**Background**

Our torches, headlamps and small power banks each run on one rechargeable 18650 lithium-ion cell. Users carry spares loose among keys and coins and charge them in any charger. We need our own cylindrical 3.7 V cell with built-in protection.

**Goals**

- At least 2,700 mAh when new, at room temperature. More is welcome.
- 2.5 A continuous discharge in air from -10 to 45 °C.
- The cell disconnects itself before 4.35 V on charge, before it falls to 2.2 V on discharge, and on a short circuit. It works again once the cause is gone.
- If that protection fails and the cell makes gas, the cell first breaks its circuit for good. Only at a higher pressure does it release the gas, and the case must not burst.
- Factory cost of at most €2.20 at 5 million cells a year.

**Constraints**

- The existing bays take cells 18.0 to 18.6 mm across, measured over everything, and 64.7 to 65.3 mm long.
- The positive contact sits behind a guard ring 1.0 mm thick with a 7.5 mm hole. The negative contact is a coil spring up to 12 mm across. They press with up to 15 N.
- Mass of at most 51 g, for headlamps.
- IEC 62133-2 and UN 38.3 apply.
- The maker winds cells and presses small metal parts. Its winder must hold each electrode by one closed turn, and its line has no glue dispensing.

**Design reasoning**

**What the bay and the faults ask**

The bay fixes the envelope, so each millimetre given to protection is taken from the electrodes. The normal loads are 2.5 A and 15 N; I rate the cell for 3 A and 20 N. The hard load is gas. I aim to break the circuit near 1.2 MPa and to vent near 2.2 MPa, which leaves room between the two for scatter. The case must therefore survive 2.2 MPa once, and more where a score bursts late: before release the crimp must be proved to hold above the highest pressure at which any vent disc opens.

**1. The electronics go under the button**

The board could sit at either end. At the negative end it would need one thin supply strip down the side, instead of two that carry the full current. But the can's rim, which is raw cell negative, would then lie beside the positive pole under thin film. A key across that edge would short the cell behind its protection.

At the positive end, a moulded holder and the board cover the rim. The price is two nickel strips down the side, each 3 x 0.1 mm and about 20 milliohms. Copper would have less resistance, but it is hard to spot-weld to steel.

**2. Capacity sets the roll**

- The cathode has 594 cm² of coated face. At 5.05 mAh/cm² that gives 3,000 mAh.
- The anode opposite takes 5.5 mAh/cm² in a coat 0.0775 mm thick, or 710 mAh/cm³. Plain graphite reaches about 560, so the coat contains 8% silicon oxide.
- The widths are 53.5 mm for the cathode, 54.5 for the anode and 55.5 for the separators. Each overhangs the last by 0.5 mm an edge, so lithium does not plate at the edges and the electrodes cannot touch.
- The cathode's bare first turn and the anode's bare tail are closed, as the winder requires.

**3. A steel can with an ironed wall**

The can is the negative pole. Aluminium would alloy with lithium there, so I use nickel-plated DC01 steel.

Leaving the wall at the strip's 0.5 mm would shrink the roll by 6%, to about 2,820 mAh. It would also put 6 g of steel where there was 2 g of roll, which takes 4 g of the 5 g mass margin. Ironed to 0.25 mm, the wall carries 2.2 MPa x 8.75 / 0.25 = 77 MPa. The floor stays at 0.5 mm.

**4. A crimped seal**

A welded lid with a glass-sealed terminal would also hold. It adds a bought terminal and a welded seam to every cell, which the cost aim argues against. I crimp the can over a polypropylene gasket instead.

At 2.2 MPa the 15.8 mm discs push up with 2.2 x 196 mm² = 431 N. The rim overlaps them by 0.9 mm and squeezes the gasket from 0.7 to 0.5 mm on both faces. A groove below supports the gasket and holds the roll down.

**5. Protection in four stages**

1. The board opens two back-to-back MOSFETs in the negative line. One alone would still conduct in one direction through its body diode.
2. A PTC ring in the lid backs it up. It holds 4.5 A at 60 °C, well above 2.5 A, and resets when it cools.
3. Gas lifts the dished vent disc, which is welded to the centre of an aluminium interrupt plate. That centre hangs on three necks 0.05 mm thick, 0.24 mm² in all. At 78 MPa in shear they tear at 19 N, and the circuit stays open.
4. A C-shaped score in the vent disc then bursts. It leaves 0.085 mm of metal, and its unscored 60° is a hinge that keeps the flap.

A slit tube in the core keeps a gas path open from the bottom of the roll. Above the vent disc, gas passes 12 mm² of cap windows, 4.8 mm² of board slots and 3.1 mm² of button holes. Two ports in the holder, 14 mm² together, lead out through two open windows in the sleeve, 10.5 mm² together.

Whole film over the ports would have to melt first. Until then the button's holes would be the narrowest point of the gas path, and pressure could burst the top end. With the windows the ways out add up to 13.6 mm², more than the 12 mm² of the cap. Each window is 6 mm wide but only 0.9 mm high, too low for a key or a coin, and starts 0.35 mm above the can's rim, which stays under film.

**6. The two poles**

The button stands 1.2 mm above the sleeve and is 6.4 mm across at its foot, so it reaches through the guard ring. At the other end a steel plate shows through a 14 mm opening. Two fibre pads, 0.3 mm together, keep it off the can. Each pad has a slot for one strip's foot, and they are turned so that each covers the other's slot.

**Making five million a year**

- Can: drawn in four stages, plated, ironed; grooved and crimped on the line.
- Top cap, button, vent disc, interrupt plate, base plate: pressed from strip. Boss walls slope and have bend radii.
- Tabs, links and long strip: sheared from ribbon, the positive tab from soft aluminium and the rest from nickel. The positive tab and positive link stay flat and the others are bent once; the remaining folds are made on the cell.
- Centre pin: curled from stainless strip, with its seam left open.
- Gasket and holder: injection moulded. The gasket has an upright wall until the crimp folds it.
- Electrodes: foil coated, calendered, slit and wound with the separators on a core wrap of separator film.
- Board: FR4, etched, populated, reflowed and routed.
- Insulators, inner gasket, pads, washer: die-cut. Pads and washer are self-adhesive, since the line doses no glue.
- Sleeve: PET tube, punched with its two windows, then shrunk over both ends. The punch allows for the shrinkage.
- Bought: separators, electrolyte, PTC ring, polyimide tapes and the board's components.

**Order of assembly**

1. Weld the tabs to the electrodes, wind all webs and tape the roll.
2. Slide the lower insulator between roll and tab foot, fit the can, and weld the foot through the core.
3. Add the centre pin and top insulator, then roll the groove.
4. Build the lid in its gasket, weld the positive tab to it, fill, seat and crimp.
5. Solder the button, both links and the long strip to the board, and tape the positive link.
6. Stick on the board pad, first base pad, strip tape and holder.
7. Weld the positive link to the top cap with the board beside the cell, then seat the board, which folds the link.
8. Weld the negative link under the floor and cover it with the second pad. Weld the base plate to the long strip and fold it on.
9. Add the washer, turn the sleeve's windows to the holder's ports, shrink the sleeve and test.

**Check against the brief**

The sleeve's windows let gas out without heat, but its first rush still pushes the board and button up from below. The ways out are only 1.13 times the cap's windows, so the pressure left under the board and the sleeve's hold against it must be worked out; if the hold is too weak, the ports and windows must be longer. Before release, vent tests must show that the top end stays on. Shrinking trials must show that the windows end up no more than 0.9 mm high and clear of the can's rim, which is only 0.35 mm below them, so that keys stay off it.

- 2,700 mAh: met by calculation, 3,000 mAh.
- 2.5 A from -10 to 45 °C: to be tested. The strips carry 8.3 A/mm². At an estimated 120 milliohms the cell loses 0.75 W.
- 4.35 V, 2.2 V, short circuit and recovery: to be tested. The board is to cut off at 4.28 V and 2.5 V; its circuit and components aren't in the model yet.
- Break the circuit, then vent without bursting: to be tested. 1.2 and 2.2 MPa are estimates.
- Diameter: met at nominal size, 18.2 mm over the sleeve and 18.5 over the ridges above the strips. That leaves only 0.1 mm, so finished cells must be gauged.
- Length: met at nominal size, 65.0 mm for 64.7 to 65.3. The tolerances of crimp, holder, board and pads must still be added up.
- Guard ring: met at nominal size, 1.2 mm proud for a 1.0 mm ring, and 6.4 mm across in a 7.5 mm hole.
- Negative spring: met, 14 mm opening for 12 mm.
- 15 N: to be tested on the button and board.
- 51 g: met, 46 g.
- IEC 62133-2 and UN 38.3: to be tested.
- €2.20: not costed; materials, bought parts and line time must be priced before release. The crimped seal, plated low-carbon steel and flat die-cut insulation serve it.
- 5 million a year: line rate to be tested.

**Weak spots**

- The necks and the score need their depth held to 0.005 mm, a tenth of the neck. Each coil of strip needs pressure tests.
- The floor bows by an estimated 0.4 mm at venting pressure. The circuit is already broken by then.
- The sleeve's windows don't keep out a wire thinner than 0.9 mm. One that is bent down to the can's rim and also touches the button, or the top cap inside, would short the cell behind its board, with only the PTC ring to limit the current. I don't accept this one: it stays open until each window has a guard behind it that stops the wire and still passes the gas.
- The side strips add about 40 milliohms, a third of the cell's resistance.

design.py (build123d, millimetres) builds the pieces and their assembly, and ends with product, the parts list, where each made piece names the folder of its shop programs. Its other words: joins: how the copies of a body hold; flexible: thin and springy; order: each copy with the way it comes from, and how far; set: formed after fitting; in_place: wound, tied or threaded where it sits; yearly: how many are made in a year; spec: the ratings, loads, sizes and flows of such a product; fills: oil, gas, sand, potting or vacuum in a vessel, not drawn.

FILE: design.py
"""Protected 18650 lithium-ion cell with a button top: 3.7 V, 3000 mAh, 3 A."""

import math

from build123d import *


LENGTH, CAN_R = 65, 9  # cell 18650: 18.0 to 18.6 over the sleeve, 65 over the poles
VOLTS, AMPS = 3.7, 3
STEEL, DISC, PAPER, TAPE, PET = 0.25, 0.3, 0.15, 0.05, 0.2  # stock thicknesses
STRIP_W, STRIP_T, STRIP_BEND = 3, 0.1, 0.3  # tabs and links
PLAY = 0.15  # a side, round a disc in its pocket; the gasket's wall has half inside and half outside

# Outside
FILM, SLEEVE_EDGE, TOP_OPENING = 0.1, 0.7, 13.2
WAIST_DOWN, WAIST_W, WAIST_DEPTH = 2.7, 1.8, 0.25
BUTTON_TOP_D, BUTTON_FOOT_D, BUTTON_H, FLANGE_D, BUTTON_BEND = 5.5, 6.4, 1.5, 15.5, 0.25
CAP_HOLE_D, CAP_HOLES, BUTTON_TURN = 1, 4, -15
WASHER_BORE = 10.5
WASHER_D, BASE_D, BASE_OPENING, RIDGE_RUNOUT = 16.8, 16.2, 14, 0.2  # end discs and the sleeve's far faces

# Protection
BOARD_D, BOARD_T, PARTS_ROOM = 16.2, 0.8, 1.5
BOARD_VENT, BOARD_VENT_R = (2.6, 1), 2.25  # two slots within the button's hollow, 4.8 mm2
HOLDER_BORE, HOLDER_FOOT_D, NOTCH_W, NOTCH_DEPTH, GATE_FLAT = 15, 16.5, 3.6, 0.4, 8.9
PORT_W, PORT_ANGLES = 6.5, (225, 315)  # gas ports in the holder's foot, 14 mm2
PORT_WINDOW = (6, 0.9)  # in the sleeve over each port, 10.5 mm2 together; too low for keys and coins
STRIP_ANGLE, MINUS_ANGLE, PLUS_ANGLE = 55, 125, 270  # where the three strips leave the board
PAD_R, PAD_L = 5, 2  # their solder lands
LINK_END, LINK_FOLD = 2.5, -1.5  # the positive link's lap on the top cap
BASE_PAD_D, FOOT_R, TAPE_R, TAPE_W, SLOT_R, SLOT_W, SLOT_CORNER = 17.6, 5.2, 4.9, 4, 4.3, 4.4, 0.5  # under the can

# Sealed cell
FLOOR_T, MOUTH_T, FLOOR_BEND = 0.5, 0.3, 0.35  # the floor keeps the stock's thickness, the wall is ironed
RIM_BEND, GROOVE_BEND, GROOVE_DEPTH = 0.6, 0.4, 1.9
RIM_BORE, CURL_W, CURL_DROP = 14, 0.5, 0.15  # the rim's edge is curled down into the gasket
GASKET_T, SQUEEZED_T, STEP_BORE = 0.7, 0.5, 10.4  # the crimp squeezes seat and lip by 30%
CAP_TOP_D, CAP_FOOT_D, DISC_BEND = 6.5, 9.5, 0.75
WINDOW, WINDOWS = (3.2, 1), 4  # in the top cap, 12 mm2
PTC_BORE, DISH_FLAT_D, DISH_D = 11, 2.6, 5.6  # the vent disc bends within the PTC ring's bore
SCORE_D, SCORE_ARC = 6.5, 300
SCORE_LEFT, NECK_LEFT = 0.085, 0.05  # metal under the scores of the vent disc and the interrupt plate
INNER_GASKET_T, INNER_GASKET_BORE = 0.3, 8.6
PLATE_D, PLATE_T, GAS_HOLE_D, NECK_D, GAS_GRID = 11.6, 0.5, 1.5, 3, (2.4, 6.7)
INSULATOR_D, WELD_HOLE_D, PIN_VENT_D, TAB_SLOT, TAB_SLOT_R = 17.2, 2.2, 2.6, (5.5, 1.6), 4

# Roll: 594 cm2 of cathode face at 5.05 mAh/cm2 give 3000 mAh; the anode opposite takes 5.5
CATHODE_T, ANODE_T, SEPARATOR_T = 0.16, 0.17, 0.016
FOIL_T = 0.015
CATHODE_W, ANODE_W, ROLL_H, HALF_TURNS = 53.5, 54.5, 55.5, 37
SEPARATOR_LEAD, ANODE_LEAD, OVERRUN = 60, 120, 30  # degrees: separators pass the anode, and it the cathode's coat by 4 at each end
TAB_TURN, TAB_LAP, ROLL_TAPE_W = 7, 45, 10
TAB_RISE, TAB_FOLD = 0.4, -4.8  # the positive tab crosses over the insulator and turns back once
PIN_D, PIN_T, PIN_L, PIN_TIP_D, PIN_CONE, PIN_SLIT = 3.1, 0.2, 55, 2.9, 1, 10  # the slit in degrees
CORE_D, WRAP_T, TAIL_ARC = 3.6, 0.1, 120  # the anode's bare tail in degrees
PITCH = CATHODE_T + ANODE_T + 2 * SEPARATOR_T
ROLL_ARC, FIRST_R = 180 * HALF_TURNS, CORE_D / 2 + FOIL_T
ROLL_R = FIRST_R + (HALF_TURNS - 1) * PITCH / 2 + SEPARATOR_T + ANODE_T

# Levels, from the base up
Z_BASE_PAD = FILM + STEEL
Z_CAN = Z_BASE_PAD + 2 * PAPER
Z_FLOOR = Z_CAN + FLOOR_T
Z_ROLL = Z_FLOOR + STRIP_T + PET
Z_TAB = Z_ROLL + ROLL_H + PET
Z_GROOVE = Z_TAB + PLAY / 2
# and from the button down
Z_WASHER = LENGTH - BUTTON_H
Z_BUTTON = Z_WASHER - STEEL
Z_BOARD = Z_BUTTON - BOARD_T
Z_HOLDER = Z_BOARD - PARTS_ROOM
Z_RIM = Z_HOLDER - PAPER
Z_CAP = Z_RIM - MOUTH_T - SQUEEZED_T - DISC
Z_VENT = Z_CAP - 2 * DISC
Z_PLATE = Z_VENT - INNER_GASKET_T - PLATE_T
Z_SHELF = Z_VENT - SQUEEZED_T

SLEEVE_H = Z_WASHER + PET + FILM
BORE_R, MOUTH_R = CAN_R - STEEL, CAN_R - MOUTH_T
DISC_R = BORE_R - GASKET_T - PLAY
CAP_BOSS = (CAP_TOP_D, CAP_FOOT_D, Z_HOLDER - Z_CAP - DISC, DISC)
BUTTON_BOSS = (BUTTON_TOP_D - STEEL, BUTTON_FOOT_D - STEEL, BUTTON_H, STEEL)
GAS_HOLES = PolarLocations(NECK_D / 2, 3, start_angle=60).locations + GridLocations(*GAS_GRID, 2, 2).locations
CAP_WINDOWS = PolarLocations((CAP_TOP_D + CAP_FOOT_D) / 4, WINDOWS).locations
BOARD_VENTS = PolarLocations(BOARD_VENT_R, 2).locations
INSULATOR_SLOTS = PolarLocations(TAB_SLOT_R, 3).locations

# Middle lines (x, z) of the tabs and strips
HALF = STRIP_T / 2
TAB_R, TAB_TOP = FIRST_R + TAB_TURN * PITCH - CATHODE_T / 2, Z_PLATE - Z_TAB - HALF
STRIP_R, STRIP_DROP, LINK_DROP = CAN_R + TAPE + HALF, Z_BOARD - Z_BASE_PAD - HALF, Z_BOARD - Z_CAN + HALF
TAB_ROOT = [(TAB_R, -TAB_LAP), (TAB_R, TAB_RISE), (0, TAB_RISE)]
TAB_LOOP = [(0, TAB_RISE), (TAB_FOLD, TAB_RISE), (TAB_FOLD, TAB_TOP), (-(NECK_D + GAS_HOLE_D) / 2, TAB_TOP)]
NEGATIVE_TAB = [(ROLL_R - HALF, TAB_LAP), (ROLL_R - HALF, HALF), (-CORE_D / 2, HALF)]
POSITIVE_LINK = [(PAD_R, -HALF), (PAD_R + PAD_L, -HALF), (PAD_R + PAD_L, -PARTS_ROOM / 2), (LINK_FOLD, -PARTS_ROOM / 2),
                 (LINK_FOLD, HALF - PARTS_ROOM), (LINK_END, HALF - PARTS_ROOM)]
NEGATIVE_LINK = [(PAD_R, -HALF), (STRIP_R, -HALF), (STRIP_R, -LINK_DROP), (FOOT_R, -LINK_DROP)]
LONG_STRIP = [(PAD_R, -HALF), (STRIP_R, -HALF), (STRIP_R, -STRIP_DROP), (FOOT_R, -STRIP_DROP)]

ON_BASE = (Align.CENTER, Align.CENTER, Align.MIN)


def sheet_section(line, thickness, bend):
    """Section of a formed sheet about its middle line."""
    with BuildSketch() as section:
        with BuildLine():
            FilletPolyline(line, radius=bend)
        trace(line_width=thickness)
    return section.sketch


def drawn(line, thickness, bend, arc=360):
    """A round shell of sheet."""
    with BuildPart() as shell:
        with BuildSketch(Plane.XZ):
            add(sheet_section(line, thickness, bend))
        revolve(axis=Axis.Z, revolution_arc=arc)
    return shell.part


def hat(top_d, foot_d, height, thickness, bend, flange_d):
    """A flange on z = 0 with a conical boss; diameters are to the middle of the sheet."""
    low, high = thickness / 2, thickness / 2 + height
    return drawn([(0, high), (top_d / 2, high), (foot_d / 2, low), (flange_d / 2, low)], thickness, bend)


def cap_holes(top_d, foot_d, height, thickness):
    """Places of the gas holes, half way up a boss and square to its wall."""
    slope = math.degrees(math.atan2(height, (foot_d - top_d) / 2))
    first = Pos((top_d + foot_d) / 4, 0, (height + thickness) / 2) * Rot(Y=slope)
    return [Rot(Z=360 * k / CAP_HOLES) * first for k in range(CAP_HOLES)]


def slotted(sheet, places, size):
    """A sheet with slots that lie across their radii."""
    with BuildPart() as pierced:
        add(sheet)
        with BuildSketch(), Locations(places):
            SlotOverall(*size, rotation=90)
        extrude(amount=sheet.bounding_box().max.Z, mode=Mode.SUBTRACT)
    return pierced.part


def strip(line, width=STRIP_W, thickness=STRIP_T):
    with BuildPart() as bent:
        with BuildSketch(Plane.XZ):
            add(sheet_section(line, thickness, STRIP_BEND))
        extrude(amount=width / 2, both=True)
    return bent.part


def curved_strip(line, width, thickness, bend):
    """A strip that lies on a round face."""
    with BuildPart() as bent:
        add(drawn(line, thickness, bend))
        Box(2 * CAN_R, width, 2 * LENGTH, align=(Align.MIN, Align.CENTER, Align.CENTER), mode=Mode.INTERSECT)
    return bent.part


def disc(diameter, thickness, bore=0):
    with BuildPart() as flat:
        with BuildSketch():
            Circle(diameter / 2)
            if bore:
                Circle(bore / 2, mode=Mode.SUBTRACT)
        extrude(amount=thickness)
    return flat.part


def spiral(radius, thickness, width, start, end):
    """A web wound from one angle to another, in half circles about two centres; z = 0 is the roll's middle."""
    with BuildPart() as web:
        with BuildSketch():
            with BuildLine():
                inside, outside = [], []
                for k in range(start // 180, math.ceil(end / 180)):
                    first, last = max(start, 180 * k), min(end, 180 * (k + 1))
                    for arcs, r in ((inside, radius), (outside, radius + thickness)):
                        arcs.append(CenterArc((0, -(k % 2) * PITCH / 2), r + k * PITCH / 2, first % 360 - 90, last - first))
                Line(inside[0] @ 0, outside[0] @ 0)
                Line(inside[-1] @ 1, outside[-1] @ 1)
            make_face()
        extrude(amount=width / 2, both=True)
    return web.part


def make_core_wrap():
    # The separators' own first turns on the mandrel, as a piece of their own
    return disc(CORE_D, ROLL_H, CORE_D - 2 * WRAP_T)


def make_cathode():
    """It starts as bare foil; the coat begins where there is anode on both sides, and ends before the anode does."""
    # Aluminium foil and its two coats of nickel-rich lithium oxide as one web
    coat_start = SEPARATOR_LEAD + 360 + ANODE_LEAD
    with BuildPart() as cathode:
        add(spiral(CORE_D / 2, FOIL_T, CATHODE_W, 0, coat_start))
        add(spiral(FIRST_R - CATHODE_T, CATHODE_T, CATHODE_W, coat_start, ROLL_ARC - OVERRUN))
        with Locations((0, 0, -CATHODE_W / 2)):  # the bare foil's first turn is closed for the winder
            add(disc(2 * FIRST_R, CATHODE_W, CORE_D))
        with Locations((0, 0, ROLL_H / 2 + PET)):  # bare patch for the tab and its tape
            add([make_positive_tab(), make_tab_tape()], mode=Mode.SUBTRACT)
    return cathode.part


def make_inner_separator():
    return spiral(FIRST_R, SEPARATOR_T, ROLL_H, 0, ROLL_ARC + OVERRUN)


def make_anode():
    """Its tail and the outside of its last turn are bare foil, so no coat touches the can."""
    # Copper foil and its two coats of graphite with 8% silicon oxide as one web
    with BuildPart() as anode:
        add(spiral(FIRST_R + SEPARATOR_T, ANODE_T, ANODE_W, SEPARATOR_LEAD, ROLL_ARC))
        with Locations(Rot(Z=180)):  # the tail runs into the last turn, so that the winder has a closed eye
            add(spiral(ROLL_R - FOIL_T, FOIL_T, ANODE_W, 0, TAIL_ARC))
            add(spiral(ROLL_R - ANODE_T, ANODE_T, ANODE_W, TAIL_ARC, 180))
        with Locations((0, 0, Z_FLOOR - Z_ROLL - ROLL_H / 2)):  # bare patch for the tab
            add(make_negative_tab(), mode=Mode.SUBTRACT)
    return anode.part


def make_outer_separator():
    return spiral(FIRST_R + SEPARATOR_T + ANODE_T, SEPARATOR_T, ROLL_H, 0, ROLL_ARC - 360 + OVERRUN)


def make_roll_tape():
    return disc(2 * (ROLL_R + TAPE), ROLL_TAPE_W, 2 * ROLL_R)


def make_positive_tab():
    """Its root takes the curve of the roll; 13 of slack reach out of the can for the weld, and lie in one fold under the cap."""
    with BuildPart() as tab:
        add(curved_strip(TAB_ROOT, STRIP_W, STRIP_T, STRIP_BEND))
        add(strip(TAB_LOOP))
    return tab.part


def make_tab_tape():
    """Covers the positive tab and its bare patch on both faces, up through the top insulator."""
    # Drawn flush with the cathode's coats
    with BuildPart() as tape:
        with BuildSketch():
            Circle(TAB_R + CATHODE_T / 2)
            Circle(TAB_R - CATHODE_T / 2, mode=Mode.SUBTRACT)
            Rectangle(CAN_R, TAPE_W, align=(Align.MIN, Align.CENTER), mode=Mode.INTERSECT)
        extrude(amount=-TAB_LAP - (TAPE_W - STRIP_W) / 2)
        add(make_positive_tab(), mode=Mode.SUBTRACT)
        with Locations((0, 0, -PET - (ROLL_H + CATHODE_W) / 2)):  # the foil runs through behind the tab
            add(disc(2 * (TAB_R + HALF + FOIL_T), CATHODE_W, 2 * (TAB_R + HALF)), mode=Mode.SUBTRACT)
    return tape.part


def make_negative_tab():
    # Drawn flat; in the can, which is its own pole, it takes the curve of the roll
    return strip(NEGATIVE_TAB)


def make_centre_pin():
    """It slips into the core cone first, and is shut in between the two insulators."""
    r, tip = PIN_D / 2, PIN_TIP_D / 2
    with BuildPart() as pin:
        with BuildSketch(Plane.XZ):
            Polygon((tip, 0), (r, PIN_CONE), (r, PIN_L), (r - PIN_T, PIN_L), (r - PIN_T, 0), align=None)
        revolve(axis=Axis.Z, revolution_arc=360 - PIN_SLIT)
    return pin.part


def make_insulator():
    """Under the roll: the welding electrode passes its hole, the negative tab its flat."""
    with BuildPart() as insulator:
        add(disc(INSULATOR_D, PET, WELD_HOLE_D))
        split(bisect_by=Plane.YZ.offset(ROLL_R - HALF - STRIP_BEND), keep=Keep.BOTTOM)
    return insulator.part


def make_top_insulator():
    """One slot takes the positive tab; the others pass electrolyte and gas."""
    return slotted(disc(INSULATOR_D, PET, PIN_VENT_D), INSULATOR_SLOTS, TAB_SLOT)


def can_mouth():
    """Groove and crimped rim, with z = 0 at the groove's underside."""
    mid = MOUTH_T / 2
    wall, neck, edge = CAN_R - mid, CAN_R - GROOVE_DEPTH - mid, RIM_BORE / 2
    shelf, top = Z_SHELF - Z_GROOVE - mid, Z_RIM - Z_GROOVE - mid
    line = [(wall, -GROOVE_BEND), (wall, mid), (neck, mid), (neck, shelf), (wall, shelf), (wall, top), (edge + CURL_W, top), (edge, top - CURL_DROP)]
    return drawn(line, MOUTH_T, 4 * [GROOVE_BEND] + 2 * [RIM_BEND])


def make_can():
    """As closed: the groove holds the roll down, and the rim is crimped on the gasket."""
    height = Z_GROOVE - Z_CAN - GROOVE_BEND
    with BuildPart() as can:
        with BuildSketch(Plane.XZ) as section:
            Polygon((0, 0), (CAN_R, 0), (CAN_R, height), (BORE_R, height), (BORE_R, FLOOR_T), (0, FLOOR_T), align=None)
            fillet(section.vertices().sort_by_distance((BORE_R, FLOOR_T))[0], FLOOR_BEND)
            fillet(section.vertices().sort_by_distance((CAN_R, 0))[0], FLOOR_BEND + FLOOR_T)
        revolve(axis=Axis.Z)
        with Locations((0, 0, Z_GROOVE - Z_CAN)):
            add(can_mouth())
    return can.part


def gasket_seat(radius, thickness):
    """The gasket under the vent disc: a ring on the can's shelf, and a step for the interrupt plate."""
    pocket, step = PLATE_D / 2 + PLAY, Z_PLATE - Z_VENT
    with BuildPart() as seat:
        with BuildSketch(Plane.XZ) as section:
            Polygon((pocket, 0), (pocket, step), (STEP_BORE / 2, step), (STEP_BORE / 2, step - GASKET_T),
                    (pocket + GASKET_T, step - GASKET_T), (pocket + GASKET_T, -thickness), (radius, -thickness), (radius, 0), align=None)
            fillet(section.vertices().sort_by_distance((radius, -thickness))[0], GROOVE_BEND - MOUTH_T / 2)
        revolve(axis=Axis.Z)
    return seat.part


def make_gasket():
    """As crimped: its lip is folded over the three discs, and what seat and lip give up fills the play round its wall."""
    stack, lip = 3 * DISC, RIM_BORE / 2 - GASKET_T / 2
    with BuildPart() as gasket:
        add(gasket_seat(MOUTH_R, SQUEEZED_T))
        with BuildSketch(Plane.XZ) as section:
            Polygon((DISC_R, 0), (MOUTH_R, 0), (MOUTH_R, stack + SQUEEZED_T), (lip, stack + SQUEEZED_T), (lip, stack), (DISC_R, stack), align=None)
            fillet(section.vertices().sort_by_distance((MOUTH_R, stack + SQUEEZED_T))[0], RIM_BEND - MOUTH_T / 2)
        revolve(axis=Axis.Z)
        with Locations((0, 0, Z_GROOVE - Z_VENT)):
            add(can_mouth(), mode=Mode.SUBTRACT)
    return gasket.part


def scored(sheet, thickness, left, diameter, arc=360):
    """A sheet on z = 0 with a round V-groove coined in its top, as wide as it is deep."""
    depth = thickness - left
    with BuildPart() as coined:
        add(sheet)
        with BuildSketch(Plane.XZ), Locations((diameter / 2, left)):
            Polygon((0, 0), (depth / 2, depth), (-depth / 2, depth), align=None)
        revolve(axis=Axis.Z, revolution_arc=arc, mode=Mode.SUBTRACT)
    return coined.part


def make_interrupt_plate():
    """Its centre hangs on three scored necks between the inner gas holes; the vent disc tears them with 19 N, at about 1.2 MPa."""
    with BuildPart() as plate:
        add(scored(disc(PLATE_D, PLATE_T), PLATE_T, NECK_LEFT, NECK_D))
        with Locations(GAS_HOLES):
            Hole(GAS_HOLE_D / 2)
    return plate.part


def make_inner_gasket():
    return disc(PLATE_D, INNER_GASKET_T, INNER_GASKET_BORE)


def make_vent_disc():
    """Dished down to the interrupt plate; the score bursts at about 2.2 MPa and leaves a hinge."""
    return scored(hat(DISH_FLAT_D, DISH_D, -INNER_GASKET_T, DISC, DISC_BEND, 2 * DISC_R), DISC, SCORE_LEFT, SCORE_D, SCORE_ARC)


def make_ptc_ring():
    return disc(2 * DISC_R, DISC, PTC_BORE)


def make_top_cap():
    return slotted(hat(*CAP_BOSS, DISC_BEND, 2 * DISC_R), CAP_WINDOWS, WINDOW)


def make_board_pad():
    return disc(HOLDER_FOOT_D, PAPER, CAP_FOOT_D)


def make_board_holder():
    pocket, top = BOARD_D / 2 + PLAY, Z_WASHER - Z_HOLDER
    with BuildPart() as holder:
        with BuildSketch(Plane.XZ) as section:
            Polygon((HOLDER_BORE / 2, 0), (HOLDER_FOOT_D / 2, 0), (CAN_R, PARTS_ROOM - NOTCH_DEPTH), (CAN_R, top),
                    (pocket, top), (pocket, PARTS_ROOM), (HOLDER_BORE / 2, PARTS_ROOM), align=None)
            fillet(section.vertices().sort_by_distance((CAN_R, top))[0], SLEEVE_EDGE / 2)
        revolve(axis=Axis.Z)
        with BuildSketch(Plane.XY.offset(PARTS_ROOM - NOTCH_DEPTH)):  # ways out for the two negative strips
            with Locations(Rot(Z=STRIP_ANGLE), Rot(Z=MINUS_ANGLE)):
                Rectangle(2 * CAN_R, NOTCH_W, align=(Align.MIN, Align.CENTER))
        extrude(amount=top, mode=Mode.SUBTRACT)
        with BuildSketch(), Locations([Rot(Z=angle) for angle in PORT_ANGLES]):  # vent gas leaves by these ports and the sleeve's windows
            Rectangle(2 * CAN_R, PORT_W, align=(Align.MIN, Align.CENTER))
        extrude(amount=PARTS_ROOM - NOTCH_DEPTH, mode=Mode.SUBTRACT)
        split(bisect_by=Plane.YZ.offset(GATE_FLAT), keep=Keep.BOTTOM)  # keeps the gate's scar off the sleeve
    return holder.part


def make_protection_board():
    """Vent gas passes on either side of the controller into the button."""
    return slotted(disc(BOARD_D, BOARD_T), BOARD_VENTS, BOARD_VENT)


def make_positive_link():
    """From the board to the top cap; it is welded straight, with the board beside the cell, and then folds into a Z."""
    return strip(POSITIVE_LINK)


def make_link_tape():
    """Wrapped round the positive link between its two joints."""
    with BuildPart() as tape:
        add(strip(POSITIVE_LINK, TAPE_W, STRIP_T + 2 * TAPE))
        with Locations((0, 0, -PARTS_ROOM / 2)):
            Box(2 * CAN_R, 2 * CAN_R, PARTS_ROOM - 2 * STRIP_BEND, mode=Mode.INTERSECT)
        add(make_positive_link(), mode=Mode.SUBTRACT)
    return tape.part


def make_negative_link():
    """From the MOSFETs down to the can's thick floor, where it is welded far from the seal."""
    return strip(NEGATIVE_LINK)


def make_long_strip():
    """From the MOSFETs down to the base plate, on tape that keeps it off the can."""
    return strip(LONG_STRIP)


def make_strip_tape():
    r, z = CAN_R + TAPE / 2, -PAPER - TAPE / 2
    return curved_strip([(TAPE_R, z), (r, z), (r, Z_RIM - Z_CAN)], TAPE_W, TAPE, STRIP_BEND - HALF - TAPE / 2)


def make_base_pad():
    """Two lie between can and base plate, turned so that each covers the other's slot."""
    with BuildPart() as pad:
        with BuildSketch():
            Circle(BASE_PAD_D / 2)
            with Locations((CAN_R, 0)):  # room for a strip's foot
                RectangleRounded(2 * (CAN_R - SLOT_R), SLOT_W, SLOT_CORNER, mode=Mode.SUBTRACT)
        extrude(amount=PAPER)
    return pad.part


def make_base_plate():
    return disc(BASE_D, STEEL)


def make_button_cap():
    with BuildPart() as cap:
        add(hat(*BUTTON_BOSS, BUTTON_BEND, FLANGE_D))
        with Locations(cap_holes(*BUTTON_BOSS)):
            Cylinder(CAP_HOLE_D / 2, 2 * DISC, mode=Mode.SUBTRACT)
    return cap.part


def make_top_washer():
    return disc(WASHER_D, PET, WASHER_BORE)


def wrapped(inset):
    """All that lies within the sleeve's outer face, less an inset."""
    r, edge, waist = CAN_R + FILM - inset, SLEEVE_EDGE - inset, SLEEVE_H - WAIST_DOWN
    with BuildPart() as body:
        with BuildSketch(Plane.XZ):
            with BuildLine():
                side = FilletPolyline((0, inset), (r, inset), (r, waist - WAIST_W / 2), (r - WAIST_DEPTH, waist), (r, waist + WAIST_W / 2),
                                      (r, SLEEVE_H - inset), (0, SLEEVE_H - inset), radius=[edge, WAIST_W, WAIST_W / 2, WAIST_W, edge])
                Line(side @ 1, side @ 0)
            make_face()
        revolve(axis=Axis.Z)
        for angle, drop in ((STRIP_ANGLE, STRIP_DROP + HALF), (MINUS_ANGLE, LINK_DROP + HALF)):  # ridges over the strips
            with BuildPart(Rot(Z=angle) * Pos(r + TAPE + STRIP_T, 0, Z_BOARD - drop / 2)) as ridge:
                Box(STRIP_W, STRIP_W + 2 * edge, drop + 2 * (RIDGE_RUNOUT + FILM - inset), align=(Align.MAX, Align.CENTER, Align.CENTER))
                fillet(ridge.edges(), edge)
    return body.part


def make_sleeve():
    """As shrunk: it sinks in between the can's shoulder and the board holder."""
    with BuildPart() as sleeve:
        add(wrapped(0))
        add(wrapped(FILM), mode=Mode.SUBTRACT)
        Cylinder(BASE_OPENING / 2, 4 * FILM, mode=Mode.SUBTRACT)
        with Locations((0, 0, SLEEVE_H)):
            Cylinder(TOP_OPENING / 2, 4 * FILM, mode=Mode.SUBTRACT)
        window_z = Z_HOLDER + PARTS_ROOM - NOTCH_DEPTH - PORT_WINDOW[1] / 2  # level with the ports' top, clear of the can's rim
        for angle in PORT_ANGLES:
            with BuildSketch(Rot(Z=angle) * Pos(Z=window_z) * Rot(Y=90)):
                SlotOverall(*PORT_WINDOW, rotation=90)
            extrude(amount=2 * CAN_R, mode=Mode.SUBTRACT)
    return sleeve.part


if __name__ == "__main__":
    base_pad, roll = make_base_pad(), Pos(Z=Z_ROLL + ROLL_H / 2)
    assembly = Compound(children=[
        Pos(Z=Z_CAN) * make_can(),  # Can-1
        roll * make_inner_separator(),  # Inner separator-1
        roll * make_cathode(),  # Cathode-1
        roll * make_outer_separator(),  # Outer separator-1
        roll * make_anode(),  # Anode-1
        Pos(Z=Z_TAB) * make_positive_tab(),  # Positive tab-1
        Pos(Z=Z_TAB) * make_tab_tape(),  # Tab tape-1
        Pos(Z=Z_ROLL) * make_core_wrap(),  # Core wrap-1
        Pos(Z=Z_ROLL + TAB_LAP) * make_roll_tape(),  # Roll tape-1
        Pos(Z=Z_FLOOR) * make_negative_tab(),  # Negative tab-1
        Pos(Z=Z_ROLL) * make_centre_pin(),  # Centre pin-1
        Pos(Z=Z_ROLL - PET) * make_insulator(),  # Insulator-1
        Pos(Z=Z_ROLL + ROLL_H) * make_top_insulator(),  # Top insulator-1
        Pos(Z=Z_VENT) * make_gasket(),  # Gasket-1
        Pos(Z=Z_PLATE) * make_interrupt_plate(),  # Interrupt plate-1
        Pos(Z=Z_PLATE + PLATE_T) * make_inner_gasket(),  # Inner gasket-1
        Pos(Z=Z_VENT) * make_vent_disc(),  # Vent disc-1
        Pos(Z=Z_VENT + DISC) * make_ptc_ring(),  # PTC ring-1
        Location((0, 0, Z_CAP), 180 / WINDOWS) * make_top_cap(),  # Top cap-1
        Pos(Z=Z_RIM) * make_board_pad(),  # Board pad-1
        Pos(Z=Z_HOLDER) * make_board_holder(),  # Board holder-1
        Pos(Z=Z_BOARD) * make_protection_board(),  # Protection board-1
        Location((0, 0, Z_BOARD), PLUS_ANGLE) * make_positive_link(),  # Positive link-1
        Location((0, 0, Z_BOARD), PLUS_ANGLE) * make_link_tape(),  # Link tape-1
        Location((0, 0, Z_BOARD), MINUS_ANGLE) * make_negative_link(),  # Negative link-1
        Location((0, 0, Z_BOARD), STRIP_ANGLE) * make_long_strip(),  # Long strip-1
        Location((0, 0, Z_CAN), STRIP_ANGLE) * make_strip_tape(),  # Strip tape-1
        Location((0, 0, Z_BASE_PAD + PAPER), MINUS_ANGLE) * base_pad,  # Base pad-1
        Location((0, 0, Z_BASE_PAD), STRIP_ANGLE) * base_pad,  # Base pad-2
        Pos(Z=FILM) * make_base_plate(),  # Base plate-1
        Location((0, 0, Z_BUTTON), BUTTON_TURN) * make_button_cap(),  # Button cap-1
        Pos(Z=Z_WASHER) * make_top_washer(),  # Top washer-1
        make_sleeve(),  # Sleeve-1
    ])

UP, DOWN = [0, 0, 1], [0, 0, -1]
BEHIND = list(Vector(1, 0, 0).rotate(Axis.Z, STRIP_ANGLE))

product = {
    "name": "Protected 18650 lithium-ion cell, 3.7 V, 3000 mAh",
    "yearly": 5_000_000,
    "pieces": {
        "Can": {"folder": "can", "material": "steel DC01", "finish": "nickel", "set": True},
        "Inner separator": {"bought": "microporous PE separator film 55.5 x 0.016", "material": "HDPE", "finish": "white plastic", "grams": 0.3, "flexible": True},
        "Core wrap": {"folder": "core_wrap", "material": "insulation winding", "finish": "white plastic"},  # PE separator film
        "Roll tape": {"bought": "polyimide adhesive tape 10 x 0.05", "material": "polyimide film", "finish": "#d89a20 plastic", "grams": 0.04},
        "Cathode": {"folder": "cathode", "material": "aluminium winding", "finish": "graphite"},
        "Outer separator": {"bought": "microporous PE separator film 55.5 x 0.016", "material": "HDPE", "finish": "white plastic", "grams": 0.3, "flexible": True},
        "Anode": {"folder": "anode", "material": "copper winding", "finish": "graphite"},
        "Positive tab": {"folder": "positive_tab", "material": "aluminium 1350", "finish": "aluminium", "set": True},
        "Tab tape": {"bought": "polyimide adhesive tape 4 x 0.025", "material": "polyimide film", "finish": "#d89a20 plastic", "grams": 0.02},
        "Negative tab": {"folder": "negative_tab", "material": "nickel alloy 200", "finish": "nickel"},
        "Centre pin": {"folder": "centre_pin", "material": "stainless steel 304", "finish": "stainless steel"},
        "Insulator": {"folder": "insulator", "material": "PET", "finish": "#58a8d0 plastic"},
        "Top insulator": {"folder": "top_insulator", "material": "PET", "finish": "#58a8d0 plastic"},
        "Gasket": {"folder": "gasket", "material": "PP", "finish": "#e4e4dc plastic", "set": True},
        "Interrupt plate": {"folder": "interrupt_plate", "material": "aluminium 1050-H14", "finish": "aluminium"},
        "Inner gasket": {"folder": "inner_gasket", "material": "PP", "finish": "#e4e4dc plastic"},
        "Vent disc": {"folder": "vent_disc", "material": "aluminium 1050-H14", "finish": "aluminium"},
        "PTC ring": {"bought": "low-resistance polymer PTC ring 15.8 x 11 x 0.3, 15 V, holds 7 A at 20 C and 4.5 A at 60 C", "finish": "nickel", "grams": 0.1},
        "Top cap": {"folder": "top_cap", "material": "steel DC01", "finish": "nickel"},
        "Board pad": {"folder": "board_pad", "material": "vulcanised fibre", "finish": "#3f6b55 plastic"},
        "Board holder": {"folder": "board_holder", "material": "PA6 V0", "finish": "black plastic"},
        "Protection board": {"folder": "protection_board", "material": "FR4", "finish": "black plastic"},
        "Positive link": {"folder": "positive_link", "material": "nickel alloy 200", "finish": "nickel", "set": True},
        "Link tape": {"bought": "polyimide adhesive tape 9 x 0.05", "material": "polyimide film", "finish": "#d89a20 plastic", "grams": 0.01},
        "Negative link": {"folder": "negative_link", "material": "nickel alloy 200", "finish": "nickel", "set": True},
        "Long strip": {"folder": "long_strip", "material": "nickel alloy 200", "finish": "nickel", "set": True},
        "Strip tape": {"bought": "polyimide adhesive tape 4 x 0.05", "material": "polyimide film", "finish": "#d89a20 plastic", "grams": 0.02},
        "Base pad": {"folder": "base_pad", "material": "vulcanised fibre", "finish": "#3f6b55 plastic"},
        "Base plate": {"folder": "base_plate", "material": "steel DC01", "finish": "nickel"},
        "Button cap": {"folder": "button_cap", "material": "steel DC01", "finish": "bright nickel"},
        "Top washer": {"folder": "top_washer", "material": "PET", "finish": "white plastic"},
        "Sleeve": {"folder": "sleeve", "material": "PET", "finish": "#1c50e0 plastic", "set": True},
    },
    "joins": [
        # ultrasonic, on bare foil and without melting
        ["Positive tab-1", "Cathode-1", "weld"],
        ["Negative tab-1", "Anode-1", "weld"],
        # laser spots; the first lies within the plate's score, the second outside it
        ["Vent disc-1", "Interrupt plate-1", "weld"],
        ["Positive tab-1", "Interrupt plate-1", "weld"],
        # resistance micro-spots; the first is made through the roll's core, the third under the can's floor
        ["Negative tab-1", "Can-1", "weld"],
        ["Positive link-1", "Top cap-1", "weld"],
        ["Negative link-1", "Can-1", "weld"],
        ["Long strip-1", "Base plate-1", "weld"],
        # one crimp: the can's rim clamps the three discs through the gasket
        *[["Gasket-1", copy, "crimp"] for copy in ("Can-1", "Vent disc-1", "PTC ring-1", "Top cap-1")],
        *[[copy, "Protection board-1", "solder"] for copy in ("Button cap-1", "Positive link-1", "Negative link-1", "Long strip-1")],
        # no glue is dosed: tapes, pads and washer are self-adhesive, and the shrunk sleeve grips over them
        ["Roll tape-1", "Anode-1", "glue"],
        ["Tab tape-1", "Positive tab-1", "glue"],
        ["Link tape-1", "Positive link-1", "glue"],
        *[[copy, "Can-1", "glue"] for copy in ("Board pad-1", "Base pad-1", "Strip tape-1")],
        ["Board holder-1", "Board pad-1", "glue"],
        *[[copy, "Base pad-2", "glue"] for copy in ("Base pad-1", "Base plate-1")],
        ["Top washer-1", "Button cap-1", "glue"],
    ],
    # the free liquid, which leaves 1.4 ml for gas; 2.6 ml more is in the pores of the webs, which are drawn solid
    "fills": [{"in": "Can-1", "of": "electrolyte", "litres": 0.0005}],
    "order": [
        # the tabs are welded to the flat electrodes, and all four webs are wound at once
        {"put": ["Positive tab-1", "Negative tab-1"]},
        *[{"put": [copy], "in_place": "wound"} for copy in ("Core wrap-1", "Cathode-1", "Tab tape-1", "Inner separator-1", "Anode-1", "Outer separator-1", "Roll tape-1")],
        {"put": ["Insulator-1"], "from": [-1, 0, 0], "travel": 20},  # between the roll and the negative tab's foot
        {"put": ["Can-1"], "from": DOWN, "travel": LENGTH},
        {"put": ["Centre pin-1"], "from": UP, "travel": LENGTH},
        {"put": ["Top insulator-1"], "from": UP, "travel": 15},
        {"group": "cap", "steps": [
            {"put": ["Interrupt plate-1"]},
            {"put": ["Inner gasket-1"], "from": UP, "travel": 5},
            {"put": ["Vent disc-1"], "from": UP, "travel": 5},
            {"put": ["Gasket-1"], "from": DOWN, "travel": 8},
            {"put": ["PTC ring-1"], "from": UP, "travel": 5},
            {"put": ["Top cap-1"], "from": UP, "travel": 5},
        ]},
        {"put": ["@cap"], "from": UP, "travel": 15},  # the can is set twice: grooved before the cap, crimped after it
        {"put": ["Board pad-1"], "from": UP, "travel": 5},
        {"put": ["Base pad-1"], "from": DOWN, "travel": 5},
        {"put": ["Strip tape-1"], "from": BEHIND, "travel": 10},
        {"group": "protection", "steps": [
            {"put": ["Protection board-1"]},
            {"put": ["Button cap-1"], "from": UP, "travel": 5},
            {"put": ["Positive link-1", "Negative link-1", "Long strip-1"], "from": DOWN, "travel": 5},
            {"put": ["Link tape-1"], "in_place": "wound"},
        ]},
        {"put": ["Board holder-1"], "from": UP, "travel": 5},
        # the board lies beside the cell while the positive link is welded, and folds it on its way in
        {"put": ["@protection"], "from": UP, "travel": LENGTH + 5},
        {"put": ["Base pad-2"], "from": DOWN, "travel": 5},  # over the negative link's welded foot
        # welded to the straight strip first, and folded onto its pad with it
        {"put": ["Base plate-1"], "from": DOWN, "travel": 8},
        {"put": ["Top washer-1"], "from": UP, "travel": 5},
        {"put": ["Sleeve-1"], "from": UP, "travel": LENGTH + 5},
    ],
    "spec": {"size": [2 * (CAN_R + FILM), 2 * (CAN_R + FILM), LENGTH], "grams": 46, "volts": VOLTS, "amps": AMPS, "watts_lost": 1.1,
             "mates": [["Sleeve-1", "cell 18650"]],
             "loads": [{"on": "Button cap-1", "newtons": 20, "way": DOWN}, {"in": "Can-1", "bar": 22}]},
}
